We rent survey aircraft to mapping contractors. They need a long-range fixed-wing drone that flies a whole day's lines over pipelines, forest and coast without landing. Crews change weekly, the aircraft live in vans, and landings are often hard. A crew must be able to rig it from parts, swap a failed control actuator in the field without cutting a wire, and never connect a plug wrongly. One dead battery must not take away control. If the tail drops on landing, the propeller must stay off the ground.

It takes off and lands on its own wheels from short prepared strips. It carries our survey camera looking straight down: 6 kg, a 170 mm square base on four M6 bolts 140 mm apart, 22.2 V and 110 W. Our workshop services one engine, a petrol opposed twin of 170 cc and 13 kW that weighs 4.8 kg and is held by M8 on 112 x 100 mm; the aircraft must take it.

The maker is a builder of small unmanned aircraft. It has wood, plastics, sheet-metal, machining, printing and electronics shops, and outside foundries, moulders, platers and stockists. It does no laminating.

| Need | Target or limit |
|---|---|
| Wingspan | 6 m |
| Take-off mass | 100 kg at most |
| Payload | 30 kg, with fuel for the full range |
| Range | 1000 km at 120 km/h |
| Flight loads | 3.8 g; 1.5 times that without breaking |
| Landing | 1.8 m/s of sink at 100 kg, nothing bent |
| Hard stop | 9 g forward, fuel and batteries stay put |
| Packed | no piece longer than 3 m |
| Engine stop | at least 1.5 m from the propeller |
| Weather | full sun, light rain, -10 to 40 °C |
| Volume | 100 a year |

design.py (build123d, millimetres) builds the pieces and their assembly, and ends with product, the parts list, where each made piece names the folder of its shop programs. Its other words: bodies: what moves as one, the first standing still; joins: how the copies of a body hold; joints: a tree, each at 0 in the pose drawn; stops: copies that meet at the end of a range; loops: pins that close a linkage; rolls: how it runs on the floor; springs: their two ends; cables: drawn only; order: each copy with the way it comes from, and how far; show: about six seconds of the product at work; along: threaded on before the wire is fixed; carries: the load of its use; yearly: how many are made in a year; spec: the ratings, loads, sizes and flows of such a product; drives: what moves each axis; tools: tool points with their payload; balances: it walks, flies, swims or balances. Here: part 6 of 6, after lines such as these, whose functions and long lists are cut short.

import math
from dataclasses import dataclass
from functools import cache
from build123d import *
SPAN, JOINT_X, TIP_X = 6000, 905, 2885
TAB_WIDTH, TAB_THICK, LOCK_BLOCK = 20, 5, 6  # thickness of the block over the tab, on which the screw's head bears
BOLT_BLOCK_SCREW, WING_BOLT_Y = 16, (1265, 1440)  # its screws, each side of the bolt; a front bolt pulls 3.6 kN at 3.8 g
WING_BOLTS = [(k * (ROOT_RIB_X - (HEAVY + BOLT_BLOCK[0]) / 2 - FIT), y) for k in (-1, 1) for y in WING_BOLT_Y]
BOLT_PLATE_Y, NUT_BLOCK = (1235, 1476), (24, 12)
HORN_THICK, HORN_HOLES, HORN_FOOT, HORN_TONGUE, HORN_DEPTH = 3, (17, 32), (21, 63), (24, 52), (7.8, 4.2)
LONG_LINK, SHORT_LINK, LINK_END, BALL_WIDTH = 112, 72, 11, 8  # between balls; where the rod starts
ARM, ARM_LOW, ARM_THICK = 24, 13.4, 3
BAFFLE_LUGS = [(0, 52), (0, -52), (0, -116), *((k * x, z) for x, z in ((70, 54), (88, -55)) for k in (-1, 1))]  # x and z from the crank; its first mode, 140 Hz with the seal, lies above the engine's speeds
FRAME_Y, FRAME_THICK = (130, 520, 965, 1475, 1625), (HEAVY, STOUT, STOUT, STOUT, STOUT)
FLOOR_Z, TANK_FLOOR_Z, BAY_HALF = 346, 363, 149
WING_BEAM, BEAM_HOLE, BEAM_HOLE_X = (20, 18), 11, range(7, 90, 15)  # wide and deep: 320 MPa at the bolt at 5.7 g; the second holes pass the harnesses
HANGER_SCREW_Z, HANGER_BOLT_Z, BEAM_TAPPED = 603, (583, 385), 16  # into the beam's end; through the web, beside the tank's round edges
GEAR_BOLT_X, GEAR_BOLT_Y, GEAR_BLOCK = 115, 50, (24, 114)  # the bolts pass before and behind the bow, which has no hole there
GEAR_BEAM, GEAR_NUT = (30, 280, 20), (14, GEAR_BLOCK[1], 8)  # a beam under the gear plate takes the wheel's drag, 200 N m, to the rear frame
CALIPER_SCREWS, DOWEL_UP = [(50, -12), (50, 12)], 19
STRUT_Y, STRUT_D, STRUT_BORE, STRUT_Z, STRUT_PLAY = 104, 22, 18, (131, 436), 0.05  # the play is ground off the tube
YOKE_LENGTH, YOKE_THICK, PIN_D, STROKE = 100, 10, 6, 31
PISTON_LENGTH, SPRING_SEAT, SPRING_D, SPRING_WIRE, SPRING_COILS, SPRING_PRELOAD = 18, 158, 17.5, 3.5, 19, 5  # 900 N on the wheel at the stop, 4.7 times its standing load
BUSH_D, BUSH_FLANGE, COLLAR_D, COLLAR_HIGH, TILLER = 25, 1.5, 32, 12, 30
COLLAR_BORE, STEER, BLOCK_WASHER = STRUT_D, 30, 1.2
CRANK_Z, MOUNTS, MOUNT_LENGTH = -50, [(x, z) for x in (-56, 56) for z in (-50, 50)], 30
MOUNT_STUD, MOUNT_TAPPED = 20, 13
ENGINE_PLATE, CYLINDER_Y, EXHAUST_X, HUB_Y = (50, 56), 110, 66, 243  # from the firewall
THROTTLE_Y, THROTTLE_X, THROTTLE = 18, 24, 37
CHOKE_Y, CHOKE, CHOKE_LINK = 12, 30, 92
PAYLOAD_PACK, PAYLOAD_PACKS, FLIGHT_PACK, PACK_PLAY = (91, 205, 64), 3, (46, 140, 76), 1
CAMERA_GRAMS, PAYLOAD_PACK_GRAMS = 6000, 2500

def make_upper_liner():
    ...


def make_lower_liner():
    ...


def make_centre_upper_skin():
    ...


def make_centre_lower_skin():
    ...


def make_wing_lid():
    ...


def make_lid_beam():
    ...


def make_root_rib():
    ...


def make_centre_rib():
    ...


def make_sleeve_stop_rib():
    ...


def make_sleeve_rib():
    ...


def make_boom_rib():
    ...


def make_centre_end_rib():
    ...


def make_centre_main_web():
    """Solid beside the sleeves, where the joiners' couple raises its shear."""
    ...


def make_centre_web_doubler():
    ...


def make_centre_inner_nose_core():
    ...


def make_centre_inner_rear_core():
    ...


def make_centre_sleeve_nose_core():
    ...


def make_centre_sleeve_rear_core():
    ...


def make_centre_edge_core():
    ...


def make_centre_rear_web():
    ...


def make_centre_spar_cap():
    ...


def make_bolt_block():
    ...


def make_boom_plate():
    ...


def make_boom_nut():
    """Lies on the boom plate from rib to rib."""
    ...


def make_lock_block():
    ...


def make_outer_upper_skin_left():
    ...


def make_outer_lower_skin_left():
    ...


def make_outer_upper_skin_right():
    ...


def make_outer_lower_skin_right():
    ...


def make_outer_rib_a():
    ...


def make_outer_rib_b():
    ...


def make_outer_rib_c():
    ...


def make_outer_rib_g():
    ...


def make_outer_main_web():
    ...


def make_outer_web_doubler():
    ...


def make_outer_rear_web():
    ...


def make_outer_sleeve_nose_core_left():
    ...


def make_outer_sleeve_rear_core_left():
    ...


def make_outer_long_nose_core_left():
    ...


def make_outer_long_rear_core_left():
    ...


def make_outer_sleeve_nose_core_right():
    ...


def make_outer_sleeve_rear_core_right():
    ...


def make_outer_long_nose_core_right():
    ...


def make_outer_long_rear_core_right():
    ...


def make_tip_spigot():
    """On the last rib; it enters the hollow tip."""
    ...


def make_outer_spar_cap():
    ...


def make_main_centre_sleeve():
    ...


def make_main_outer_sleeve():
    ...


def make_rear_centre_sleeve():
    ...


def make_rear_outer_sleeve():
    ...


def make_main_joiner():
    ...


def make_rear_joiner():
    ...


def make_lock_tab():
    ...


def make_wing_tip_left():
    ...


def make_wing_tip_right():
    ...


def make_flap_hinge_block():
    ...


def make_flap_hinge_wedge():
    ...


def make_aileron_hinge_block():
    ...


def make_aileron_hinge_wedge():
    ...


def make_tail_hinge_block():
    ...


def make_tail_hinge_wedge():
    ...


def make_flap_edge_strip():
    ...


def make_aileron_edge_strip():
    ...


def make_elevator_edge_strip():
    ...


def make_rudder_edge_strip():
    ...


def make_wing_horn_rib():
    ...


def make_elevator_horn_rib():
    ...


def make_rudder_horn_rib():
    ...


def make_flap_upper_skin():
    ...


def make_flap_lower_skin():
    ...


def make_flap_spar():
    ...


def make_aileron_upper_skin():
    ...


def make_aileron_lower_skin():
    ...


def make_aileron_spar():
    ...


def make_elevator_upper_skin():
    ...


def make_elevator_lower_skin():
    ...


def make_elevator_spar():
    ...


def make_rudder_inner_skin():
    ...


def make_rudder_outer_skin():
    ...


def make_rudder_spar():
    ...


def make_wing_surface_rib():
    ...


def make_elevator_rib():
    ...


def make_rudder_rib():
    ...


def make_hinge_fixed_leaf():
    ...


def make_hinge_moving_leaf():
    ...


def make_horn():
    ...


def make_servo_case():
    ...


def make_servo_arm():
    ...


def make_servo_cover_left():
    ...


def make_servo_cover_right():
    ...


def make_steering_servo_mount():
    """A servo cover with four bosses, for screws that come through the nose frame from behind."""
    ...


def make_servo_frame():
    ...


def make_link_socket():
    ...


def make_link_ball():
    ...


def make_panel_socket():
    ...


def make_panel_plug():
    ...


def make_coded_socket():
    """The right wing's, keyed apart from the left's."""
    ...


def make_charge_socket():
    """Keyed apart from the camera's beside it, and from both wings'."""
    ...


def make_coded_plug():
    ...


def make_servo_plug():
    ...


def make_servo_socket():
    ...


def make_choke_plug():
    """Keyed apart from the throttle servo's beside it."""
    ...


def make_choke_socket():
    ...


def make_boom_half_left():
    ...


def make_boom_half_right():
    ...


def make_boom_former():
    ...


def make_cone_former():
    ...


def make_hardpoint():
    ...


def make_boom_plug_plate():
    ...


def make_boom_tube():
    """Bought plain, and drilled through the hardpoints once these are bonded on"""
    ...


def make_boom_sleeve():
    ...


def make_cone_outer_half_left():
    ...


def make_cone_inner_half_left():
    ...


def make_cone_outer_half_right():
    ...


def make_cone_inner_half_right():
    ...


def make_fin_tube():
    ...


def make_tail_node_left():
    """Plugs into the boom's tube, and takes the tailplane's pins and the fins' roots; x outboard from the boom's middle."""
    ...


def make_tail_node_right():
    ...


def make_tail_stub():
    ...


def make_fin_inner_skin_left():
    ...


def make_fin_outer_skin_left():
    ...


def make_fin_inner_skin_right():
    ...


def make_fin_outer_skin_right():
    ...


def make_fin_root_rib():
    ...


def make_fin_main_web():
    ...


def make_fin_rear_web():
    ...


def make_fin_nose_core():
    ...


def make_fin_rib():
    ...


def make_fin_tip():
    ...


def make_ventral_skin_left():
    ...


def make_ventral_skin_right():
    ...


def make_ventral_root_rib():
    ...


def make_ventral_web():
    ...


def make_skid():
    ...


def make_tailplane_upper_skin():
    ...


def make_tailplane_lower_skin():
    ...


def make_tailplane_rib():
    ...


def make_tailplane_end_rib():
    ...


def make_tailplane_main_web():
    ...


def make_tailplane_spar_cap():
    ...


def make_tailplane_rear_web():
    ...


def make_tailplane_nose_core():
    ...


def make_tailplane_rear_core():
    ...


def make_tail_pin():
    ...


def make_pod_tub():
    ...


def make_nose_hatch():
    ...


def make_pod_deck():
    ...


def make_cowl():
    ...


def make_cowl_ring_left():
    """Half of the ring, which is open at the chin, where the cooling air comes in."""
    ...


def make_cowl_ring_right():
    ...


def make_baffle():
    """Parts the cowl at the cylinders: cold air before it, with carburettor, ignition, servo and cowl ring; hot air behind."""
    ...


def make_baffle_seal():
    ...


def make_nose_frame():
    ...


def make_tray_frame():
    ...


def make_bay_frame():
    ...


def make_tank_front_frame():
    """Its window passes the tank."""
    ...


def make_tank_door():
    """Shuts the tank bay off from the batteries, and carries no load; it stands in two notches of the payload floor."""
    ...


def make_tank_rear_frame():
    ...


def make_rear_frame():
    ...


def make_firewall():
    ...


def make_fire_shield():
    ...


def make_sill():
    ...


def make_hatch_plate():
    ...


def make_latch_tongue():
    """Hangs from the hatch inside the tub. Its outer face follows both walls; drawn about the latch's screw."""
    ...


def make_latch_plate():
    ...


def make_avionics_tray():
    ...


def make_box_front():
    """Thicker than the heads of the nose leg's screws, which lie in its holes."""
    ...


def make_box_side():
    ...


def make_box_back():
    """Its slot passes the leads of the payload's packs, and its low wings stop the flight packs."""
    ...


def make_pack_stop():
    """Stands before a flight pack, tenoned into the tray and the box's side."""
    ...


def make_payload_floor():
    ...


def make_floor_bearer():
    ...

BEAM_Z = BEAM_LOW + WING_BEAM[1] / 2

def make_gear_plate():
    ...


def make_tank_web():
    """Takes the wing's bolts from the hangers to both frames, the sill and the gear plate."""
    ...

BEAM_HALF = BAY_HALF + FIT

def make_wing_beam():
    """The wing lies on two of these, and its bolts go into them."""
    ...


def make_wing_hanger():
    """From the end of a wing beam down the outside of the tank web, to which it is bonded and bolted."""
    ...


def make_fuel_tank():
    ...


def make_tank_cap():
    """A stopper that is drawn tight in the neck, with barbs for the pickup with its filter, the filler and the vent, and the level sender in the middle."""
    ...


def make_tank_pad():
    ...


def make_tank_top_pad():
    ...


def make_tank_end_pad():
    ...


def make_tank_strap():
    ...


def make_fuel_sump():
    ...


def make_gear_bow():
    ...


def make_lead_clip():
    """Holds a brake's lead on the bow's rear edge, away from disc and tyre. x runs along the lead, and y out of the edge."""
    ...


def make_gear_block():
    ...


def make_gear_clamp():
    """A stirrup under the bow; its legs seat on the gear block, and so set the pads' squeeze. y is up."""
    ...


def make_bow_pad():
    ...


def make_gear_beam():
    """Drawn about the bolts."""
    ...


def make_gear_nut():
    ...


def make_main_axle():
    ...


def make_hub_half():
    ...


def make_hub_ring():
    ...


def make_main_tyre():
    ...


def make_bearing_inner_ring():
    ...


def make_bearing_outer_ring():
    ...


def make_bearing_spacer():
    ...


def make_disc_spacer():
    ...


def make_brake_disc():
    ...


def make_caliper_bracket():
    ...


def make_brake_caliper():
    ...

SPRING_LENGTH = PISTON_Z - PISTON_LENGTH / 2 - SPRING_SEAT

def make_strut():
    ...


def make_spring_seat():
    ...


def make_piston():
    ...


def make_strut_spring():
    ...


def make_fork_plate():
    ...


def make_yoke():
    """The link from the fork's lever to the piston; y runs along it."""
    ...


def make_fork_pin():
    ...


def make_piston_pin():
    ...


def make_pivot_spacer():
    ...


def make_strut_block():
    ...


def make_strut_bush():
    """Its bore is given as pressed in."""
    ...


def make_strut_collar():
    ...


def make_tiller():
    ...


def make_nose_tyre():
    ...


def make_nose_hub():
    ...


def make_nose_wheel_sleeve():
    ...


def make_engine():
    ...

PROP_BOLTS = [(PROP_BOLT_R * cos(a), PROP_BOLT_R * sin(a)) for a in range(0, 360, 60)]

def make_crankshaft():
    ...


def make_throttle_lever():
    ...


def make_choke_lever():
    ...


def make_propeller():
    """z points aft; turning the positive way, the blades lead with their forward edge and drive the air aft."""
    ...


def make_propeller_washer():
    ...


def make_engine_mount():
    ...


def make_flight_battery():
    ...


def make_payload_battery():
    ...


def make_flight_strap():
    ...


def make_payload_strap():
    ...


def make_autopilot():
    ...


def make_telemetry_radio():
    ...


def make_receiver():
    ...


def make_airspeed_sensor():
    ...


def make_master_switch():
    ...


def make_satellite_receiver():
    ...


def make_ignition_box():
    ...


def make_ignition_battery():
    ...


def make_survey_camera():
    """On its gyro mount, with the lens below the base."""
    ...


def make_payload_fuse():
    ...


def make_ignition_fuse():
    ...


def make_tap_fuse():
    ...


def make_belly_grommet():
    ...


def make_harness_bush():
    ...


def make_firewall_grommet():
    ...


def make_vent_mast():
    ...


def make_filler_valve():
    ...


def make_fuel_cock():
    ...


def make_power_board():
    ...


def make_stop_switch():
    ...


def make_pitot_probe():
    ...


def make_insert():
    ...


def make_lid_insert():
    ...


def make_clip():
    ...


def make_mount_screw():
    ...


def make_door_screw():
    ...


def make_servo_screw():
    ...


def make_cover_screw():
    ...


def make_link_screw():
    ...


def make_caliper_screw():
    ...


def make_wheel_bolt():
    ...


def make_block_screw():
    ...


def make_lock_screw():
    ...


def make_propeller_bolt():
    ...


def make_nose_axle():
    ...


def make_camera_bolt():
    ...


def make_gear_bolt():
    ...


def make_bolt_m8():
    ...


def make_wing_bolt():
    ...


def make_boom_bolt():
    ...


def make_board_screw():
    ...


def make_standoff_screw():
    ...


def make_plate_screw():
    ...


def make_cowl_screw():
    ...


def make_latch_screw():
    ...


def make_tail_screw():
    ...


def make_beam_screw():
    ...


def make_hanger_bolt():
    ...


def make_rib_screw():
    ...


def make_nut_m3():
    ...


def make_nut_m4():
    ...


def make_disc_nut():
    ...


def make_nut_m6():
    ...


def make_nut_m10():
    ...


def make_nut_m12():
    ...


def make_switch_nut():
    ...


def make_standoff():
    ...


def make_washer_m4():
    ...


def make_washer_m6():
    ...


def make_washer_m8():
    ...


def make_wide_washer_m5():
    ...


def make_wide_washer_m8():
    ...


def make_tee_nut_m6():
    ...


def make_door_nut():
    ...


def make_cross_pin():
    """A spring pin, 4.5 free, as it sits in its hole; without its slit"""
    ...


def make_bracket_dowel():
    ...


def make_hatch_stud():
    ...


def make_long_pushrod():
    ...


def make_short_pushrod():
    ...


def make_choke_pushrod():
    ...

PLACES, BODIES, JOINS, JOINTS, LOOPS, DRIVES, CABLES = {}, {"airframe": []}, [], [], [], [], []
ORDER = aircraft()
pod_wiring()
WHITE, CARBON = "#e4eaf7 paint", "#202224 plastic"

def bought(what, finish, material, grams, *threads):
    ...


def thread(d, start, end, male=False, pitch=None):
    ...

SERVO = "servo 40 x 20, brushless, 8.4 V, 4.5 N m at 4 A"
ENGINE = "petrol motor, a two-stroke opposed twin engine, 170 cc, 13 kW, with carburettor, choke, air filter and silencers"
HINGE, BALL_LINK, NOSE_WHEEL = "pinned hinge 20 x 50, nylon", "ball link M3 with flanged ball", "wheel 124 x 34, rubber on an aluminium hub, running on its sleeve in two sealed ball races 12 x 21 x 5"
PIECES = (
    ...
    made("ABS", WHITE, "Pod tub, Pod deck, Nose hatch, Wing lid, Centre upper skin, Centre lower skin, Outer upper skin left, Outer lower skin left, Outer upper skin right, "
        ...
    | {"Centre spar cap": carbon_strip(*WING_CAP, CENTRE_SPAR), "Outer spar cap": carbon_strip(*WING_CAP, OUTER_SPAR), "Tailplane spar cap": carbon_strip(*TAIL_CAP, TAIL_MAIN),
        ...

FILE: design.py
       "Servo arm": bought(SERVO, "aluminium", "aluminium", 6, thread(3, (0, ARM, ARM_LOW + ARM_THICK), (0, ARM, ARM_LOW))),
       "Link socket": bought(BALL_LINK, "black plastic", "nylon", 0.6, thread(3, (20, 0, 0), (LINK_END - 2, 0, 0))), "Link ball": bought(BALL_LINK, "brass", "brass", 1.6),
       "Panel socket": bought("circular panel socket 16, 12 poles, 8 A, keyed", "black plastic", "nylon", 7),
       "Panel plug": bought("circular blind-mate panel plug 16, 12 poles, 8 A, keyed, floating 1 mm in its shell", "black plastic", "nylon", 7),
       "Harness plug": bought("circular cable plug 16, 12 poles, 8 A, push-pull lock", "black plastic", "nylon", 9),
       "Coded socket": bought("circular panel socket 16, 12 poles, 8 A, keyed at 90 degrees", "black plastic", "nylon", 7),
       "Charge socket": bought("circular panel socket 16, 12 poles, 8 A, keyed at 180 degrees", "black plastic", "nylon", 7),
       "Coded plug": bought("circular cable plug 16, 12 poles, 8 A, push-pull lock, keyed at 90 degrees", "black plastic", "nylon", 9),
       "Servo plug": bought("wire-to-wire plug, 3 poles, 5 A, keyed", "black plastic", "nylon", 0.8), "Servo socket": bought("wire-to-wire socket, 3 poles, 5 A, keyed, with a latch", "black plastic", "nylon", 0.8),
       "Choke plug": bought("wire-to-wire plug, 3 poles, 5 A, keyed on the other side", "black plastic", "nylon", 0.8),
       "Choke socket": bought("wire-to-wire socket, 3 poles, 5 A, keyed on the other side, with a latch", "black plastic", "nylon", 0.8),
       "Tank cap": bought("fuel tank stopper 36, rubber NBR, with filter pickup, filler, vent and capacitive level sender 5 V", "aluminium", "rubber NBR", 70),
       "Tank strap": bought("polyester cam strap 25 x 1700, 3 kN round a load", "black fabric", "fabric", 65),
       "Main tyre": bought("tyre 176 x 56, foam-filled rubber", "black rubber", "rubber", 330),
       "Nose tyre": bought(NOSE_WHEEL, "black rubber", "rubber", 110), "Nose hub": bought(NOSE_WHEEL, "dark grey paint", "aluminium", 116),
       "Nose wheel sleeve": bought(NOSE_WHEEL, "steel", "steel", 28),
       "Brake caliper": bought("electric disc brake caliper, 8.4 V 1 A, for a 100 x 2 disc", "black paint", "aluminium", 70, *(thread(4, (x, y, 0), (x, y, 10)) for x, y in CALIPER_SCREWS)),
       "Engine": bought(ENGINE, "aluminium", "aluminium", 4370, *(thread(8, (x, MOUNT_LENGTH, z), (x, ENGINE_PLATE[1], z)) for x, z in MOUNTS),
                        *(thread(4, (x, CYLINDER_Y, z), (x, CYLINDER_Y - 10, z)) for x, z in BAFFLE_LUGS)),
       "Crankshaft": bought(ENGINE, "steel", "steel", 430, *(thread(5, (x, y, 0), (x, y, -16)) for x, y in PROP_BOLTS)),
       **{f"{name} lever": bought(ENGINE, "brass", "brass", 8, thread(3, (0, ARM, THROTTLE_X - BALL_WIDTH / 2), (0, ARM, THROTTLE_X - BALL_WIDTH / 2 - ARM_THICK))) for name in ("Throttle", "Choke")},
       "Engine mount": bought("rubber buffer mount 30 x 30 M8, one stud and one tapped hole", "black rubber", "rubber", 52, thread(8, (0, 0, 0), (0, 0, MOUNT_TAPPED)),
                              thread(8, (0, 0, MOUNT_LENGTH), (0, 0, MOUNT_LENGTH + MOUNT_STUD), True)),
       "Propeller": bought("pusher propeller 30 x 18, two blades", WHITE, "carbon fibre", 280),
       "Flight battery": bought("lithium polymer battery 2S 8.4 V 20 Ah, with protection and thermistor", "blue plastic", "lithium polymer", 900),
       "Payload battery": bought("lithium polymer battery 6S 22.2 V 22 Ah, with protection and thermistor", "blue plastic", "lithium polymer", PAYLOAD_PACK_GRAMS),
       "Ignition battery": bought("lithium polymer battery 2S 8.4 V 10 Ah, with protection and thermistor", "blue plastic", "lithium polymer", 450),
       "Ignition box": bought("twin-cylinder ignition module 8.4 V 1 A, with opto-isolated enable", "aluminium", "aluminium", 190),
       "Flight strap": bought("hook-and-loop strap 20 x 320", "black fabric", "fabric", 6), "Payload strap": bought("hook-and-loop strap 20 x 700", "black fabric", "fabric", 14),
       "Survey camera": bought("survey camera 100 MP with 50 mm lens, on a gyro mount, 22.2 V 110 W", "dark grey paint", "aluminium", CAMERA_GRAMS),
       "Payload fuse": bought("fuse holder with mini blade fuse 10 A, 32 V", "black plastic", "nylon", 9),
       "Ignition fuse": bought("fuse holder with mini blade fuse 3 A, 32 V", "black plastic", "nylon", 9),
       "Tap fuse": bought("fuse holder with mini blade fuse 5 A, 32 V", "black plastic", "nylon", 9),
       "Belly grommet": bought("rubber grommet for an 8 hole in a 2 wall, NBR", "black rubber", "rubber NBR", 0.5),
       "Lead clip": bought("cable clip for a 3 lead, with a 10 x 10 foot for bonding, nylon", "white plastic", "nylon", 0.3),
       "Harness bush": bought("rubber sleeve grommet for an 11 hole, 20 long, NBR", "black rubber", "rubber NBR", 1.5),
       "Firewall grommet": bought("rubber grommet for a 12 hole in a 12.5 wall, FKM", "black rubber", "rubber FKM", 2),
       "Filler valve": bought("self-sealing fuelling valve for petrol, panel type", "aluminium", "aluminium", 16, thread(12, (0, 0, 0), (0, 0, 8), True, 0.75)),
       "Fuel cock": bought("shut-off cock for petrol, panel type", "aluminium", "aluminium", 18, thread(12, (0, 0, 0), (0, 0, 8), True, 0.75)),
       "Vent mast": bought("vent mast 6 x 50 for petrol, panel type", "aluminium", "aluminium", 12, thread(12, (0, 0, 0), (0, 0, 8), True, 0.75)),
       "Valve nut": bought("panel nut M12 x 0.75", "steel", "brass", 1, thread(12, (0, 0, 0), (0, 0, 2.5), pitch=0.75)),
       "Master switch": bought("solid-state relay with two inputs, each an ideal diode, 8.4 V 60 A", "aluminium", "aluminium", 60),
       "Autopilot": bought("autopilot 5 V 2.5 W, with two power inputs, current-limited ports, inertial sensors, barometer and 14 outputs", "orange plastic", "ABS", 75),
       "Telemetry radio": bought("telemetry radio 900 MHz, 5 V 4 W, with its whip antenna", "aluminium", "aluminium", 32), "Receiver": bought("radio control receiver 2.4 GHz, 5 V", "black plastic", "ABS", 14),
       "Airspeed sensor": bought("differential pressure sensor 5 V", "black plastic", "ABS", 6),
       "Satellite receiver": bought("satellite receiver with compass, 5 V, on a mast", "black plastic", "ABS", 70),
       "Pitot probe": bought("pitot-static probe 6, on a mast", "aluminium", "aluminium", 12),
       "Stop switch": bought("toggle switch 12 mm, two poles, sealed, 28 V 10 A", "steel", "steel", 18, thread(12, (0, 0, 0), (0, 0, 9), True, 0.75)),
       "Avionics switch": bought("toggle switch 12 mm, two poles, locking lever, sealed, 28 V 10 A", "steel", "steel", 18, thread(12, (0, 0, 0), (0, 0, 9), True, 0.75)),
       "Payload switch": bought("toggle switch 12 mm, one pole, locking lever, sealed, 28 V 15 A", "steel", "steel", 18, thread(12, (0, 0, 0), (0, 0, 9), True, 0.75)),
       "Switch nut": bought("panel nut M12 x 0.75", "steel", "brass", 1, thread(12, (0, 0, 0), (0, 0, 2.5), pitch=0.75))})
TAPPED = {"Horn": [thread(3, (0, z, HORN_THICK / 2), (0, z, -HORN_THICK / 2)) for z in HORN_HOLES], "Lock tab": [thread(5, (0, 0, TAB_THICK / 2), (0, 0, -TAB_THICK / 2))],
          "Boom nut": [thread(8, (0, 0, -NUT_BLOCK[1] / 2), (0, 0, NUT_BLOCK[1] / 2))],
          "Gear nut": [thread(6, (0, k * GEAR_BOLT_Y, -GEAR_NUT[2] / 2), (0, k * GEAR_BOLT_Y, GEAR_NUT[2] / 2)) for k in (-1, 1)],
          "Wing beam": [*(thread(8, (x, 0, WING_BEAM[1] / 2), (x, 0, -WING_BEAM[1] / 2)) for x, y in WING_BOLTS if y == WING_BOLT_Y[0]),
                        *(thread(6, *((k * x, 0, HANGER_SCREW_Z - BEAM_Z) for x in (BEAM_HALF, BEAM_HALF - BEAM_TAPPED))) for k in (-1, 1))],
          "Tiller": [thread(3, (0, -TILLER, COLLAR_HIGH / 2), (0, -TILLER, -COLLAR_HIGH / 2))], "Tail pin": [thread(5, (0, 0, 0), (0, 0, -16))]}
for name, threads in TAPPED.items():
    PIECES[name]["threads"] = threads

if __name__ == "__main__":
    assembly = Compound(children=[
        *[place * piece for piece in [make_pod_tub()] for place in PLACES["Pod tub"]],  # Pod tub
        *[place * piece for piece in [make_pod_deck()] for place in PLACES["Pod deck"]],  # Pod deck
        *[place * piece for piece in [make_nose_hatch()] for place in PLACES["Nose hatch"]],  # Nose hatch
        *[place * piece for piece in [make_wing_lid()] for place in PLACES["Wing lid"]],  # Wing lid
        *[place * piece for piece in [make_centre_upper_skin()] for place in PLACES["Centre upper skin"]],  # Centre upper skin
        *[place * piece for piece in [make_centre_lower_skin()] for place in PLACES["Centre lower skin"]],  # Centre lower skin
        *[place * piece for piece in [make_outer_upper_skin_left()] for place in PLACES["Outer upper skin left"]],  # Outer upper skin left
        *[place * piece for piece in [make_outer_lower_skin_left()] for place in PLACES["Outer lower skin left"]],  # Outer lower skin left
        *[place * piece for piece in [make_outer_upper_skin_right()] for place in PLACES["Outer upper skin right"]],  # Outer upper skin right
        *[place * piece for piece in [make_outer_lower_skin_right()] for place in PLACES["Outer lower skin right"]],  # Outer lower skin right
        *[place * piece for piece in [make_tailplane_upper_skin()] for place in PLACES["Tailplane upper skin"]],  # Tailplane upper skin
        *[place * piece for piece in [make_tailplane_lower_skin()] for place in PLACES["Tailplane lower skin"]],  # Tailplane lower skin
        *[place * piece for piece in [make_boom_half_left()] for place in PLACES["Boom half left"]],  # Boom half left
        *[place * piece for piece in [make_boom_half_right()] for place in PLACES["Boom half right"]],  # Boom half right
        *[place * piece for piece in [make_cone_outer_half_left()] for place in PLACES["Cone outer half left"]],  # Cone outer half left
        *[place * piece for piece in [make_cone_inner_half_left()] for place in PLACES["Cone inner half left"]],  # Cone inner half left
        *[place * piece for piece in [make_cone_outer_half_right()] for place in PLACES["Cone outer half right"]],  # Cone outer half right
        *[place * piece for piece in [make_cone_inner_half_right()] for place in PLACES["Cone inner half right"]],  # Cone inner half right
        *[place * piece for piece in [make_fin_inner_skin_left()] for place in PLACES["Fin inner skin left"]],  # Fin inner skin left
        *[place * piece for piece in [make_fin_outer_skin_left()] for place in PLACES["Fin outer skin left"]],  # Fin outer skin left
        *[place * piece for piece in [make_fin_inner_skin_right()] for place in PLACES["Fin inner skin right"]],  # Fin inner skin right
        *[place * piece for piece in [make_fin_outer_skin_right()] for place in PLACES["Fin outer skin right"]],  # Fin outer skin right
        *[place * piece for piece in [make_ventral_skin_left()] for place in PLACES["Ventral skin left"]],  # Ventral skin left
        *[place * piece for piece in [make_ventral_skin_right()] for place in PLACES["Ventral skin right"]],  # Ventral skin right
        *[place * piece for piece in [make_tail_stub()] for place in PLACES["Tail stub"]],  # Tail stub
        *[place * piece for piece in [make_flap_upper_skin()] for place in PLACES["Flap upper skin"]],  # Flap upper skin
        *[place * piece for piece in [make_flap_lower_skin()] for place in PLACES["Flap lower skin"]],  # Flap lower skin
        *[place * piece for piece in [make_aileron_upper_skin()] for place in PLACES["Aileron upper skin"]],  # Aileron upper skin
        *[place * piece for piece in [make_aileron_lower_skin()] for place in PLACES["Aileron lower skin"]],  # Aileron lower skin
        *[place * piece for piece in [make_elevator_upper_skin()] for place in PLACES["Elevator upper skin"]],  # Elevator upper skin
        *[place * piece for piece in [make_elevator_lower_skin()] for place in PLACES["Elevator lower skin"]],  # Elevator lower skin
        *[place * piece for piece in [make_rudder_inner_skin()] for place in PLACES["Rudder inner skin"]],  # Rudder inner skin
        *[place * piece for piece in [make_rudder_outer_skin()] for place in PLACES["Rudder outer skin"]],  # Rudder outer skin
        *[place * piece for piece in [make_root_rib()] for place in PLACES["Root rib"]],  # Root rib
        *[place * piece for piece in [make_centre_rib()] for place in PLACES["Centre rib"]],  # Centre rib
        *[place * piece for piece in [make_sleeve_stop_rib()] for place in PLACES["Sleeve stop rib"]],  # Sleeve stop rib
        *[place * piece for piece in [make_sleeve_rib()] for place in PLACES["Sleeve rib"]],  # Sleeve rib
        *[place * piece for piece in [make_boom_rib()] for place in PLACES["Boom rib"]],  # Boom rib
        *[place * piece for piece in [make_centre_main_web()] for place in PLACES["Centre main web"]],  # Centre main web
        *[place * piece for piece in [make_centre_rear_web()] for place in PLACES["Centre rear web"]],  # Centre rear web
        *[place * piece for piece in [make_boom_plate()] for place in PLACES["Boom plate"]],  # Boom plate
        *[place * piece for piece in [make_lock_block()] for place in PLACES["Lock block"]],  # Lock block
        *[place * piece for piece in [make_outer_rib_a()] for place in PLACES["Outer rib a"]],  # Outer rib a
        *[place * piece for piece in [make_outer_rib_b()] for place in PLACES["Outer rib b"]],  # Outer rib b
        *[place * piece for piece in [make_outer_rib_c()] for place in PLACES["Outer rib c"]],  # Outer rib c
        *[place * piece for piece in [make_outer_rib_g()] for place in PLACES["Outer rib g"]],  # Outer rib g
        *[place * piece for piece in [make_outer_main_web()] for place in PLACES["Outer main web"]],  # Outer main web
        *[place * piece for piece in [make_centre_web_doubler()] for place in PLACES["Centre web doubler"]],  # Centre web doubler
        *[place * piece for piece in [make_outer_web_doubler()] for place in PLACES["Outer web doubler"]],  # Outer web doubler
        *[place * piece for piece in [make_lid_beam()] for place in PLACES["Lid beam"]],  # Lid beam
        *[place * piece for piece in [make_tip_spigot()] for place in PLACES["Tip spigot"]],  # Tip spigot
        *[place * piece for piece in [make_wing_horn_rib()] for place in PLACES["Wing horn rib"]],  # Wing horn rib
        *[place * piece for piece in [make_elevator_horn_rib()] for place in PLACES["Elevator horn rib"]],  # Elevator horn rib
        *[place * piece for piece in [make_rudder_horn_rib()] for place in PLACES["Rudder horn rib"]],  # Rudder horn rib
        *[place * piece for piece in [make_tank_door()] for place in PLACES["Tank door"]],  # Tank door
        *[place * piece for piece in [make_servo_frame()] for place in PLACES["Servo frame"]],  # Servo frame
        *[place * piece for piece in [make_boom_former()] for place in PLACES["Boom former"]],  # Boom former
        *[place * piece for piece in [make_cone_former()] for place in PLACES["Cone former"]],  # Cone former
        *[place * piece for piece in [make_hardpoint()] for place in PLACES["Hardpoint"]],  # Hardpoint
        *[place * piece for piece in [make_boom_plug_plate()] for place in PLACES["Boom plug plate"]],  # Boom plug plate
        *[place * piece for piece in [make_fin_main_web()] for place in PLACES["Fin main web"]],  # Fin main web
        *[place * piece for piece in [make_fin_rib()] for place in PLACES["Fin rib"]],  # Fin rib
        *[place * piece for piece in [make_ventral_root_rib()] for place in PLACES["Ventral root rib"]],  # Ventral root rib
        *[place * piece for piece in [make_ventral_web()] for place in PLACES["Ventral web"]],  # Ventral web
        *[place * piece for piece in [make_tailplane_rib()] for place in PLACES["Tailplane rib"]],  # Tailplane rib
        *[place * piece for piece in [make_tailplane_end_rib()] for place in PLACES["Tailplane end rib"]],  # Tailplane end rib
        *[place * piece for piece in [make_tailplane_main_web()] for place in PLACES["Tailplane main web"]],  # Tailplane main web
        *[place * piece for piece in [make_nose_frame()] for place in PLACES["Nose frame"]],  # Nose frame
        *[place * piece for piece in [make_tray_frame()] for place in PLACES["Tray frame"]],  # Tray frame
        *[place * piece for piece in [make_bay_frame()] for place in PLACES["Bay frame"]],  # Bay frame
        *[place * piece for piece in [make_tank_front_frame()] for place in PLACES["Tank front frame"]],  # Tank front frame
        *[place * piece for piece in [make_tank_rear_frame()] for place in PLACES["Tank rear frame"]],  # Tank rear frame
        *[place * piece for piece in [make_rear_frame()] for place in PLACES["Rear frame"]],  # Rear frame
        *[place * piece for piece in [make_firewall()] for place in PLACES["Firewall"]],  # Firewall
        *[place * piece for piece in [make_sill()] for place in PLACES["Sill"]],  # Sill
        *[place * piece for piece in [make_hatch_plate()] for place in PLACES["Hatch plate"]],  # Hatch plate
        *[place * piece for piece in [make_avionics_tray()] for place in PLACES["Avionics tray"]],  # Avionics tray
        *[place * piece for piece in [make_payload_floor()] for place in PLACES["Payload floor"]],  # Payload floor
        *[place * piece for piece in [make_gear_plate()] for place in PLACES["Gear plate"]],  # Gear plate
        *[place * piece for piece in [make_tank_web()] for place in PLACES["Tank web"]],  # Tank web
        *[place * piece for piece in [make_wing_beam()] for place in PLACES["Wing beam"]],  # Wing beam
        *[place * piece for piece in [make_wing_hanger()] for place in PLACES["Wing hanger"]],  # Wing hanger
        *[place * piece for piece in [make_box_front()] for place in PLACES["Box front"]],  # Box front
        *[place * piece for piece in [make_box_side()] for place in PLACES["Box side"]],  # Box side
        *[place * piece for piece in [make_box_back()] for place in PLACES["Box back"]],  # Box back
        *[place * piece for piece in [make_pack_stop()] for place in PLACES["Pack stop"]],  # Pack stop
        *[place * piece for piece in [make_fuel_sump()] for place in PLACES["Fuel sump"]],  # Fuel sump
        *[place * piece for piece in [make_gear_clamp()] for place in PLACES["Gear clamp"]],  # Gear clamp
        *[place * piece for piece in [make_bow_pad()] for place in PLACES["Bow pad"]],  # Bow pad
        *[place * piece for piece in [make_hub_ring()] for place in PLACES["Hub ring"]],  # Hub ring
        *[place * piece for piece in [make_centre_end_rib()] for place in PLACES["Centre end rib"]],  # Centre end rib
        *[place * piece for piece in [make_outer_rear_web()] for place in PLACES["Outer rear web"]],  # Outer rear web
        *[place * piece for piece in [make_fin_root_rib()] for place in PLACES["Fin root rib"]],  # Fin root rib
        *[place * piece for piece in [make_fin_rear_web()] for place in PLACES["Fin rear web"]],  # Fin rear web
        *[place * piece for piece in [make_tailplane_rear_web()] for place in PLACES["Tailplane rear web"]],  # Tailplane rear web
        *[place * piece for piece in [make_flap_spar()] for place in PLACES["Flap spar"]],  # Flap spar
        *[place * piece for piece in [make_aileron_spar()] for place in PLACES["Aileron spar"]],  # Aileron spar
        *[place * piece for piece in [make_elevator_spar()] for place in PLACES["Elevator spar"]],  # Elevator spar
        *[place * piece for piece in [make_rudder_spar()] for place in PLACES["Rudder spar"]],  # Rudder spar
        *[place * piece for piece in [make_wing_surface_rib()] for place in PLACES["Wing surface rib"]],  # Wing surface rib
        *[place * piece for piece in [make_elevator_rib()] for place in PLACES["Elevator rib"]],  # Elevator rib
        *[place * piece for piece in [make_rudder_rib()] for place in PLACES["Rudder rib"]],  # Rudder rib
        *[place * piece for piece in [make_gear_block()] for place in PLACES["Gear block"]],  # Gear block
        *[place * piece for piece in [make_bolt_block()] for place in PLACES["Bolt block"]],  # Bolt block
        *[place * piece for piece in [make_gear_beam()] for place in PLACES["Gear beam"]],  # Gear beam
        *[place * piece for piece in [make_flap_edge_strip()] for place in PLACES["Flap edge strip"]],  # Flap edge strip
        *[place * piece for piece in [make_aileron_edge_strip()] for place in PLACES["Aileron edge strip"]],  # Aileron edge strip
        *[place * piece for piece in [make_elevator_edge_strip()] for place in PLACES["Elevator edge strip"]],  # Elevator edge strip
        *[place * piece for piece in [make_rudder_edge_strip()] for place in PLACES["Rudder edge strip"]],  # Rudder edge strip
        *[place * piece for piece in [make_flap_hinge_block()] for place in PLACES["Flap hinge block"]],  # Flap hinge block
        *[place * piece for piece in [make_flap_hinge_wedge()] for place in PLACES["Flap hinge wedge"]],  # Flap hinge wedge
        *[place * piece for piece in [make_aileron_hinge_block()] for place in PLACES["Aileron hinge block"]],  # Aileron hinge block
        *[place * piece for piece in [make_aileron_hinge_wedge()] for place in PLACES["Aileron hinge wedge"]],  # Aileron hinge wedge
        *[place * piece for piece in [make_tail_hinge_block()] for place in PLACES["Tail hinge block"]],  # Tail hinge block
        *[place * piece for piece in [make_tail_hinge_wedge()] for place in PLACES["Tail hinge wedge"]],  # Tail hinge wedge
        *[place * piece for piece in [make_cowl()] for place in PLACES["Cowl"]],  # Cowl
        *[place * piece for piece in [make_wing_tip_left()] for place in PLACES["Wing tip left"]],  # Wing tip left
        *[place * piece for piece in [make_wing_tip_right()] for place in PLACES["Wing tip right"]],  # Wing tip right
        *[place * piece for piece in [make_fin_tip()] for place in PLACES["Fin tip"]],  # Fin tip
        *[place * piece for piece in [make_skid()] for place in PLACES["Skid"]],  # Skid
        *[place * piece for piece in [make_servo_cover_left()] for place in PLACES["Servo cover left"]],  # Servo cover left
        *[place * piece for piece in [make_servo_cover_right()] for place in PLACES["Servo cover right"]],  # Servo cover right
        *[place * piece for piece in [make_servo_cover_left()] for place in PLACES["Rudder servo cover left"]],  # Rudder servo cover left
        *[place * piece for piece in [make_servo_cover_right()] for place in PLACES["Rudder servo cover right"]],  # Rudder servo cover right
        *[place * piece for piece in [make_tail_node_left()] for place in PLACES["Tail node left"]],  # Tail node left
        *[place * piece for piece in [make_tail_node_right()] for place in PLACES["Tail node right"]],  # Tail node right
        *[place * piece for piece in [make_latch_tongue()] for place in PLACES["Latch tongue"]],  # Latch tongue
        *[place * piece for piece in [make_cowl_ring_left()] for place in PLACES["Cowl ring left"]],  # Cowl ring left
        *[place * piece for piece in [make_cowl_ring_right()] for place in PLACES["Cowl ring right"]],  # Cowl ring right
        *[place * piece for piece in [make_steering_servo_mount()] for place in PLACES["Steering servo mount"]],  # Steering servo mount
        *[place * piece for piece in [make_fuel_tank()] for place in PLACES["Fuel tank"]],  # Fuel tank
        *[place * piece for piece in [make_tank_pad()] for place in PLACES["Tank pad"]],  # Tank pad
        *[place * piece for piece in [make_tank_top_pad()] for place in PLACES["Tank top pad"]],  # Tank top pad
        *[place * piece for piece in [make_tank_end_pad()] for place in PLACES["Tank end pad"]],  # Tank end pad
        *[place * piece for piece in [make_latch_plate()] for place in PLACES["Latch plate"]],  # Latch plate
        *[place * piece for piece in [make_piston()] for place in PLACES["Piston"]],  # Piston
        *[place * piece for piece in [make_spring_seat()] for place in PLACES["Spring seat"]],  # Spring seat
        *[place * piece for piece in [make_gear_bow()] for place in PLACES["Gear bow"]],  # Gear bow
        *[place * piece for piece in [make_strut()] for place in PLACES["Strut"]],  # Strut
        *[place * piece for piece in [make_fork_plate()] for place in PLACES["Fork plate"]],  # Fork plate
        *[place * piece for piece in [make_yoke()] for place in PLACES["Yoke"]],  # Yoke
        *[place * piece for piece in [make_tail_pin()] for place in PLACES["Tail pin"]],  # Tail pin
        *[place * piece for piece in [make_boom_sleeve()] for place in PLACES["Boom sleeve"]],  # Boom sleeve
        *[place * piece for piece in [make_gear_nut()] for place in PLACES["Gear nut"]],  # Gear nut
        *[place * piece for piece in [make_baffle()] for place in PLACES["Baffle"]],  # Baffle
        *[place * piece for piece in [make_baffle_seal()] for place in PLACES["Baffle seal"]],  # Baffle seal
        *[place * piece for piece in [make_fire_shield()] for place in PLACES["Fire shield"]],  # Fire shield
        *[place * piece for piece in [make_lock_tab()] for place in PLACES["Lock tab"]],  # Lock tab
        *[place * piece for piece in [make_boom_nut()] for place in PLACES["Boom nut"]],  # Boom nut
        *[place * piece for piece in [make_horn()] for place in PLACES["Horn"]],  # Horn
        *[place * piece for piece in [make_hub_half()] for place in PLACES["Hub half"]],  # Hub half
        *[place * piece for piece in [make_bearing_spacer()] for place in PLACES["Bearing spacer"]],  # Bearing spacer
        *[place * piece for piece in [make_disc_spacer()] for place in PLACES["Disc spacer"]],  # Disc spacer
        *[place * piece for piece in [make_caliper_bracket()] for place in PLACES["Caliper bracket"]],  # Caliper bracket
        *[place * piece for piece in [make_pivot_spacer()] for place in PLACES["Pivot spacer"]],  # Pivot spacer
        *[place * piece for piece in [make_strut_block()] for place in PLACES["Strut block"]],  # Strut block
        *[place * piece for piece in [make_strut_collar()] for place in PLACES["Strut collar"]],  # Strut collar
        *[place * piece for piece in [make_tiller()] for place in PLACES["Tiller"]],  # Tiller
        *[place * piece for piece in [make_propeller_washer()] for place in PLACES["Propeller washer"]],  # Propeller washer
        *[place * piece for piece in [make_main_axle()] for place in PLACES["Main axle"]],  # Main axle

        *[place * piece for piece in [make_brake_disc()] for place in PLACES["Brake disc"]],  # Brake disc
        *[place * piece for piece in [make_strut_spring()] for place in PLACES["Strut spring"]],  # Strut spring
        *[place * piece for piece in [make_power_board()] for place in PLACES["Power board"]],  # Power board
        *[place * piece for piece in [make_main_centre_sleeve()] for place in PLACES["Main centre sleeve"]],  # Main centre sleeve
        *[place * piece for piece in [make_main_outer_sleeve()] for place in PLACES["Main outer sleeve"]],  # Main outer sleeve
        *[place * piece for piece in [make_rear_centre_sleeve()] for place in PLACES["Rear centre sleeve"]],  # Rear centre sleeve
        *[place * piece for piece in [make_rear_outer_sleeve()] for place in PLACES["Rear outer sleeve"]],  # Rear outer sleeve
        *[place * piece for piece in [make_main_joiner()] for place in PLACES["Main joiner"]],  # Main joiner
        *[place * piece for piece in [make_rear_joiner()] for place in PLACES["Rear joiner"]],  # Rear joiner
        *[place * piece for piece in [make_centre_inner_nose_core()] for place in PLACES["Centre inner nose core"]],  # Centre inner nose core
        *[place * piece for piece in [make_centre_inner_rear_core()] for place in PLACES["Centre inner rear core"]],  # Centre inner rear core
        *[place * piece for piece in [make_centre_sleeve_nose_core()] for place in PLACES["Centre sleeve nose core"]],  # Centre sleeve nose core
        *[place * piece for piece in [make_centre_sleeve_rear_core()] for place in PLACES["Centre sleeve rear core"]],  # Centre sleeve rear core
        *[place * piece for piece in [make_centre_edge_core()] for place in PLACES["Centre edge core"]],  # Centre edge core
        *[place * piece for piece in [make_tailplane_nose_core()] for place in PLACES["Tailplane nose core"]],  # Tailplane nose core
        *[place * piece for piece in [make_tailplane_rear_core()] for place in PLACES["Tailplane rear core"]],  # Tailplane rear core
        *[place * piece for piece in [make_fin_nose_core()] for place in PLACES["Fin nose core"]],  # Fin nose core
        *[place * piece for piece in [make_outer_sleeve_nose_core_left()] for place in PLACES["Outer sleeve nose core left"]],  # Outer sleeve nose core left
        *[place * piece for piece in [make_outer_sleeve_nose_core_right()] for place in PLACES["Outer sleeve nose core right"]],  # Outer sleeve nose core right
        *[place * piece for piece in [make_outer_sleeve_rear_core_left()] for place in PLACES["Outer sleeve rear core left"]],  # Outer sleeve rear core left
        *[place * piece for piece in [make_outer_sleeve_rear_core_right()] for place in PLACES["Outer sleeve rear core right"]],  # Outer sleeve rear core right
        *[place * piece for piece in [make_outer_long_nose_core_left()] for place in PLACES["Outer long nose core left"]],  # Outer long nose core left
        *[place * piece for piece in [make_outer_long_nose_core_right()] for place in PLACES["Outer long nose core right"]],  # Outer long nose core right
        *[place * piece for piece in [make_outer_long_rear_core_left()] for place in PLACES["Outer long rear core left"]],  # Outer long rear core left
        *[place * piece for piece in [make_outer_long_rear_core_right()] for place in PLACES["Outer long rear core right"]],  # Outer long rear core right
        *[place * piece for piece in [make_mount_screw()] for place in PLACES["Mount screw"]],  # Mount screw
        *[place * piece for piece in [make_door_screw()] for place in PLACES["Door screw"]],  # Door screw
        *[place * piece for piece in [make_board_screw()] for place in PLACES["Lid screw"]],  # Lid screw
        *[place * piece for piece in [make_cowl_screw()] for place in PLACES["Baffle screw"]],  # Baffle screw
        *[place * piece for piece in [make_nut_m12()] for place in PLACES["Nut M12"]],  # Nut M12
        *[place * piece for piece in [make_plate_screw()] for place in PLACES["Plate screw"]],  # Plate screw
        *[place * piece for piece in [make_nut_m3()] for place in PLACES["Nut M3"]],  # Nut M3
        *[place * piece for piece in [make_servo_screw()] for place in PLACES["Servo screw"]],  # Servo screw
        *[place * piece for piece in [make_cover_screw()] for place in PLACES["Cover screw"]],  # Cover screw
        *[place * piece for piece in [make_link_screw()] for place in PLACES["Link screw"]],  # Link screw
        *[place * piece for piece in [make_caliper_screw()] for place in PLACES["Caliper screw"]],  # Caliper screw
        *[place * piece for piece in [make_wheel_bolt()] for place in PLACES["Wheel bolt"]],  # Wheel bolt
        *[place * piece for piece in [make_block_screw()] for place in PLACES["Block screw"]],  # Block screw
        *[place * piece for piece in [make_lock_screw()] for place in PLACES["Lock screw"]],  # Lock screw
        *[place * piece for piece in [make_propeller_bolt()] for place in PLACES["Propeller bolt"]],  # Propeller bolt
        *[place * piece for piece in [make_nose_axle()] for place in PLACES["Nose axle"]],  # Nose axle
        *[place * piece for piece in [make_camera_bolt()] for place in PLACES["Camera bolt"]],  # Camera bolt
        *[place * piece for piece in [make_gear_bolt()] for place in PLACES["Gear bolt"]],  # Gear bolt
        *[place * piece for piece in [make_bolt_m8()] for place in PLACES["Bolt M8"]],  # Bolt M8
        *[place * piece for piece in [make_wing_bolt()] for place in PLACES["Wing bolt"]],  # Wing bolt
        *[place * piece for piece in [make_boom_bolt()] for place in PLACES["Boom bolt"]],  # Boom bolt
        *[place * piece for piece in [make_board_screw()] for place in PLACES["Board screw"]],  # Board screw
        *[place * piece for piece in [make_standoff_screw()] for place in PLACES["Standoff screw"]],  # Standoff screw
        *[place * piece for piece in [make_cowl_screw()] for place in PLACES["Cowl screw"]],  # Cowl screw
        *[place * piece for piece in [make_latch_screw()] for place in PLACES["Latch screw"]],  # Latch screw
        *[place * piece for piece in [make_tail_screw()] for place in PLACES["Tail screw"]],  # Tail screw
        *[place * piece for piece in [make_nut_m4()] for place in PLACES["Nut M4"]],  # Nut M4
        *[place * piece for piece in [make_nut_m6()] for place in PLACES["Nut M6"]],  # Nut M6
        *[place * piece for piece in [make_nut_m10()] for place in PLACES["Nut M10"]],  # Nut M10
        *[place * piece for piece in [make_washer_m6()] for place in PLACES["Washer M6"]],  # Washer M6
        *[place * piece for piece in [make_washer_m8()] for place in PLACES["Washer M8"]],  # Washer M8
        *[place * piece for piece in [make_bracket_dowel()] for place in PLACES["Bracket dowel"]],  # Bracket dowel
        *[place * piece for piece in [make_hatch_stud()] for place in PLACES["Hatch stud"]],  # Hatch stud
        *[place * piece for piece in [make_insert()] for place in PLACES["Insert"]],  # Insert
        *[place * piece for piece in [make_long_pushrod()] for place in PLACES["Long pushrod"]],  # Long pushrod
        *[place * piece for piece in [make_short_pushrod()] for place in PLACES["Short pushrod"]],  # Short pushrod
        *[place * piece for piece in [make_clip()] for place in PLACES["Clip"]],  # Clip
        *[place * piece for piece in [make_bearing_inner_ring()] for place in PLACES["Bearing inner ring"]],  # Bearing inner ring
        *[place * piece for piece in [make_bearing_outer_ring()] for place in PLACES["Bearing outer ring"]],  # Bearing outer ring
        *[place * piece for piece in [make_centre_spar_cap()] for place in PLACES["Centre spar cap"]],  # Centre spar cap
        *[place * piece for piece in [make_outer_spar_cap()] for place in PLACES["Outer spar cap"]],  # Outer spar cap
        *[place * piece for piece in [make_tailplane_spar_cap()] for place in PLACES["Tailplane spar cap"]],  # Tailplane spar cap
        *[place * piece for piece in [make_boom_tube()] for place in PLACES["Boom tube"]],  # Boom tube
        *[place * piece for piece in [make_fin_tube()] for place in PLACES["Fin tube"]],  # Fin tube
        *[place * piece for piece in [make_upper_liner()] for place in PLACES["Upper liner"]],  # Upper liner
        *[place * piece for piece in [make_lower_liner()] for place in PLACES["Lower liner"]],  # Lower liner
        *[place * piece for piece in [make_cross_pin()] for place in PLACES["Cross pin"]],  # Cross pin
        *[place * piece for piece in [make_lid_insert()] for place in PLACES["Lid insert"]],  # Lid insert
        *[place * piece for piece in [make_floor_bearer()] for place in PLACES["Floor bearer"]],  # Floor bearer
        *[place * piece for piece in [make_tee_nut_m6()] for place in PLACES["Tee nut M6"]],  # Tee nut M6
        *[place * piece for piece in [make_door_nut()] for place in PLACES["Door nut"]],  # Door nut
        *[place * piece for piece in [make_wide_washer_m5()] for place in PLACES["Wide washer M5"]],  # Wide washer M5
        *[place * piece for piece in [make_wide_washer_m8()] for place in PLACES["Wide washer M8"]],  # Wide washer M8
        *[place * piece for piece in [make_standoff()] for place in PLACES["Standoff"]],  # Standoff
        *[place * piece for piece in [make_fork_pin()] for place in PLACES["Fork pin"]],  # Fork pin
        *[place * piece for piece in [make_piston_pin()] for place in PLACES["Piston pin"]],  # Piston pin
        *[place * piece for piece in [make_strut_bush()] for place in PLACES["Strut bush"]],  # Strut bush
        *[place * piece for piece in [make_hinge_fixed_leaf()] for place in PLACES["Hinge fixed leaf"]],  # Hinge fixed leaf
        *[place * piece for piece in [make_hinge_moving_leaf()] for place in PLACES["Hinge moving leaf"]],  # Hinge moving leaf
        *[place * piece for piece in [make_servo_case()] for place in PLACES["Servo case"]],  # Servo case
        *[place * piece for piece in [make_servo_arm()] for place in PLACES["Servo arm"]],  # Servo arm
        *[place * piece for piece in [make_link_socket()] for place in PLACES["Link socket"]],  # Link socket
        *[place * piece for piece in [make_link_ball()] for place in PLACES["Link ball"]],  # Link ball
        *[place * piece for piece in [make_panel_socket()] for place in PLACES["Panel socket"]],  # Panel socket
        *[place * piece for piece in [make_panel_plug()] for place in PLACES["Panel plug"]],  # Panel plug
        *[place * piece for piece in [make_panel_plug()] for place in PLACES["Harness plug"]],  # Harness plug
        *[place * piece for piece in [make_tank_cap()] for place in PLACES["Tank cap"]],  # Tank cap
        *[place * piece for piece in [make_main_tyre()] for place in PLACES["Main tyre"]],  # Main tyre
        *[place * piece for piece in [make_nose_tyre()] for place in PLACES["Nose tyre"]],  # Nose tyre
        *[place * piece for piece in [make_nose_hub()] for place in PLACES["Nose hub"]],  # Nose hub
        *[place * piece for piece in [make_nose_wheel_sleeve()] for place in PLACES["Nose wheel sleeve"]],  # Nose wheel sleeve
        *[place * piece for piece in [make_brake_caliper()] for place in PLACES["Brake caliper"]],  # Brake caliper
        *[place * piece for piece in [make_engine()] for place in PLACES["Engine"]],  # Engine
        *[place * piece for piece in [make_crankshaft()] for place in PLACES["Crankshaft"]],  # Crankshaft
        *[place * piece for piece in [make_throttle_lever()] for place in PLACES["Throttle lever"]],  # Throttle lever
        *[place * piece for piece in [make_engine_mount()] for place in PLACES["Engine mount"]],  # Engine mount
        *[place * piece for piece in [make_propeller()] for place in PLACES["Propeller"]],  # Propeller
        *[place * piece for piece in [make_flight_battery()] for place in PLACES["Flight battery"]],  # Flight battery
        *[place * piece for piece in [make_payload_battery()] for place in PLACES["Payload battery"]],  # Payload battery
        *[place * piece for piece in [make_ignition_battery()] for place in PLACES["Ignition battery"]],  # Ignition battery
        *[place * piece for piece in [make_ignition_box()] for place in PLACES["Ignition box"]],  # Ignition box
        *[place * piece for piece in [make_flight_strap()] for place in PLACES["Flight strap"]],  # Flight strap
        *[place * piece for piece in [make_payload_strap()] for place in PLACES["Payload strap"]],  # Payload strap
        *[place * piece for piece in [make_survey_camera()] for place in PLACES["Survey camera"]],  # Survey camera
        *[place * piece for piece in [make_payload_fuse()] for place in PLACES["Payload fuse"]],  # Payload fuse
        *[place * piece for piece in [make_ignition_fuse()] for place in PLACES["Ignition fuse"]],  # Ignition fuse
        *[place * piece for piece in [make_belly_grommet()] for place in PLACES["Belly grommet"]],  # Belly grommet
        *[place * piece for piece in [make_harness_bush()] for place in PLACES["Harness bush"]],  # Harness bush
        *[place * piece for piece in [make_firewall_grommet()] for place in PLACES["Firewall grommet"]],  # Firewall grommet
        *[place * piece for piece in [make_filler_valve()] for place in PLACES["Filler valve"]],  # Filler valve
        *[place * piece for piece in [make_fuel_cock()] for place in PLACES["Fuel cock"]],  # Fuel cock
        *[place * piece for piece in [make_switch_nut()] for place in PLACES["Valve nut"]],  # Valve nut
        *[place * piece for piece in [make_master_switch()] for place in PLACES["Master switch"]],  # Master switch
        *[place * piece for piece in [make_autopilot()] for place in PLACES["Autopilot"]],  # Autopilot
        *[place * piece for piece in [make_telemetry_radio()] for place in PLACES["Telemetry radio"]],  # Telemetry radio
        *[place * piece for piece in [make_receiver()] for place in PLACES["Receiver"]],  # Receiver
        *[place * piece for piece in [make_airspeed_sensor()] for place in PLACES["Airspeed sensor"]],  # Airspeed sensor
        *[place * piece for piece in [make_satellite_receiver()] for place in PLACES["Satellite receiver"]],  # Satellite receiver
        *[place * piece for piece in [make_pitot_probe()] for place in PLACES["Pitot probe"]],  # Pitot probe
        *[place * piece for piece in [make_beam_screw()] for place in PLACES["Beam screw"]],  # Beam screw
        *[place * piece for piece in [make_hanger_bolt()] for place in PLACES["Hanger bolt"]],  # Hanger bolt
        *[place * piece for piece in [make_washer_m4()] for place in PLACES["Washer M4"]],  # Washer M4
        *[place * piece for piece in [make_rib_screw()] for place in PLACES["Rib screw"]],  # Rib screw
        *[place * piece for piece in [make_disc_nut()] for place in PLACES["Disc nut"]],  # Disc nut
        *[place * piece for piece in [make_choke_lever()] for place in PLACES["Choke lever"]],  # Choke lever
        *[place * piece for piece in [make_choke_pushrod()] for place in PLACES["Choke pushrod"]],  # Choke pushrod
        *[place * piece for piece in [make_coded_socket()] for place in PLACES["Coded socket"]],  # Coded socket
        *[place * piece for piece in [make_charge_socket()] for place in PLACES["Charge socket"]],  # Charge socket
        *[place * piece for piece in [make_coded_plug()] for place in PLACES["Coded plug"]],  # Coded plug
        *[place * piece for piece in [make_servo_plug()] for place in PLACES["Servo plug"]],  # Servo plug
        *[place * piece for piece in [make_servo_socket()] for place in PLACES["Servo socket"]],  # Servo socket
        *[place * piece for piece in [make_choke_plug()] for place in PLACES["Choke plug"]],  # Choke plug
        *[place * piece for piece in [make_choke_socket()] for place in PLACES["Choke socket"]],  # Choke socket
        *[place * piece for piece in [make_tank_strap()] for place in PLACES["Tank strap"]],  # Tank strap
        *[place * piece for piece in [make_tap_fuse()] for place in PLACES["Tap fuse"]],  # Tap fuse
        *[place * piece for piece in [make_vent_mast()] for place in PLACES["Vent mast"]],  # Vent mast
        *[place * piece for piece in [make_stop_switch()] for place in PLACES["Stop switch"]],  # Stop switch
        *[place * piece for piece in [make_stop_switch()] for place in PLACES["Avionics switch"]],  # Avionics switch
        *[place * piece for piece in [make_stop_switch()] for place in PLACES["Payload switch"]],  # Payload switch
        *[place * piece for piece in [make_switch_nut()] for place in PLACES["Switch nut"]],  # Switch nut
        *[place * piece for piece in [make_lead_clip()] for place in PLACES["Lead clip"]],  # Lead clip
    ])

product = {
    "name": "Twin-boom pusher drone, 6 m span",
    "yearly": 100,
    "pieces": PIECES,
    "bodies": BODIES,
    "joins": JOINS,
    "joints": JOINTS,
    "loops": LOOPS,
    "stops": [{"joint": "piston", "at": at, "between": ["Piston pin-1", "Strut-1"]} for at in (0, STROKE)],
    "springs": [{"copy": "Strut spring-1", "from": ["steering", [0, STRUT_Y, SPRING_SEAT]], "to": ["piston", [0, STRUT_Y, SPRING_SEAT + SPRING_LENGTH]]}],
    "drives": DRIVES,
    "tools": [{"on": "Payload floor-1", "at": [0, (FRAME_Y[1] + FRAME_Y[2]) / 2, FLOOR_Z], "payload_kg": 30}],
    "carries": [{"on": ["Payload floor-1"], "newtons": 300}],
    "balances": True,  # it flies; the camera and its batteries bring the centre of gravity 80 ahead of the main wheels, and any other load needs at least their moment
    "rolls": {"along": [0, -1, 0], "wheels": [["left wheel", "Main tyre-1"], ["right wheel", "Main tyre-2"], ["nose wheel", "Nose tyre-1"]]},
    # Servo rail: two 2S batteries of 20 Ah, each behind an ideal diode in the master switch (60 A), to J1: 8.4 V, 2.5 A in cruise and 46 A with all servos stalled and the brakes on.
    #   Each servo has a 5 A fuse and a pair of cores of its own (0.75 mm2, contacts of 5 A or more): the eight surface servos through the two harnesses (J3, J4), the wing's sockets, the booms
    #   and a plug on each servo's cover; the steering servo (J6); the throttle and choke servos (J8), keyed apart. The two brakes (J7) have a 3 A fuse, and a transistor switches them.
    #   Each servo holds its own driver and position sensor. No two plugs of the board are alike, and the right wing's is keyed apart from the left's.
    # Logic: each battery's tap goes through a 5 A fuse beside the battery and one pole of the avionics switch to J2. Three converters give 5 V, 2 A each, and each input has its fuse.
    #   A draws on the servo rail and the first tap, and feeds the autopilot's first power input (J5, with the batteries' voltages). B draws on the second tap, and feeds its second (J11).
    #   Either alone bears the autopilot, and on its current-limited ports receiver, satellite receiver, airspeed sensor and level sender: 0.8 A. The third feeds only the radio (J10): 0.8 A.
    # Ignition: its own 2S battery of 10 Ah, 8.4 V, 1 A, through a 3 A fuse and the stop switch to the ignition box, which runs only while the board holds its enable lead (J9), fed from A and B.
    # Stop switch: on the nose, 1.6 m ahead of the propeller. One pole cuts the ignition; the other opens the master switch, and so cuts all servos and the brakes.
    #   With the avionics and payload switches beside it off too, nothing draws current.
    # Payload: its own three 6S batteries in parallel, 22.2 V, 5 A for 8 hours, through a 10 A fuse, the payload switch and the socket in the payload floor to the camera.
    #   The socket beside it, with a key of its own, takes the charger, with the balance leads, so that these batteries stay in their box.
    "cables": CABLES,
    "order": ORDER,
    "show": [{"move": {"left aileron": 15, "right aileron": -20, "left elevator": -20, "right elevator": -20, "left rudder": 25, "right rudder": -25, "steering": STEER, "choke": CHOKE}, "seconds": 1},
             {"move": {"left aileron": -20, "right aileron": 15, "left elevator": 20, "right elevator": 20, "left rudder": -25, "right rudder": 25, "steering": -STEER}, "seconds": 1.2},
             {"move": {"left aileron": 0, "right aileron": 0, "left elevator": 0, "right elevator": 0, "left rudder": 0, "right rudder": 0, "steering": 0,
                       "left flap": 35, "right flap": 35, "throttle": -THROTTLE, "choke": -CHOKE, "propeller": 360}, "seconds": 1},
             {"move": {"throttle": THROTTLE, "propeller": 3600, "roll": 1500, "left flap": 15, "right flap": 15, "left elevator": -15, "right elevator": -15}, "seconds": 3, "steady": True}],
    "spec": {"size": [SPAN, 3690, 965], "grams": 45000 + CAMERA_GRAMS + PAYLOAD_PACKS * PAYLOAD_PACK_GRAMS, "volts": 8.4},
}
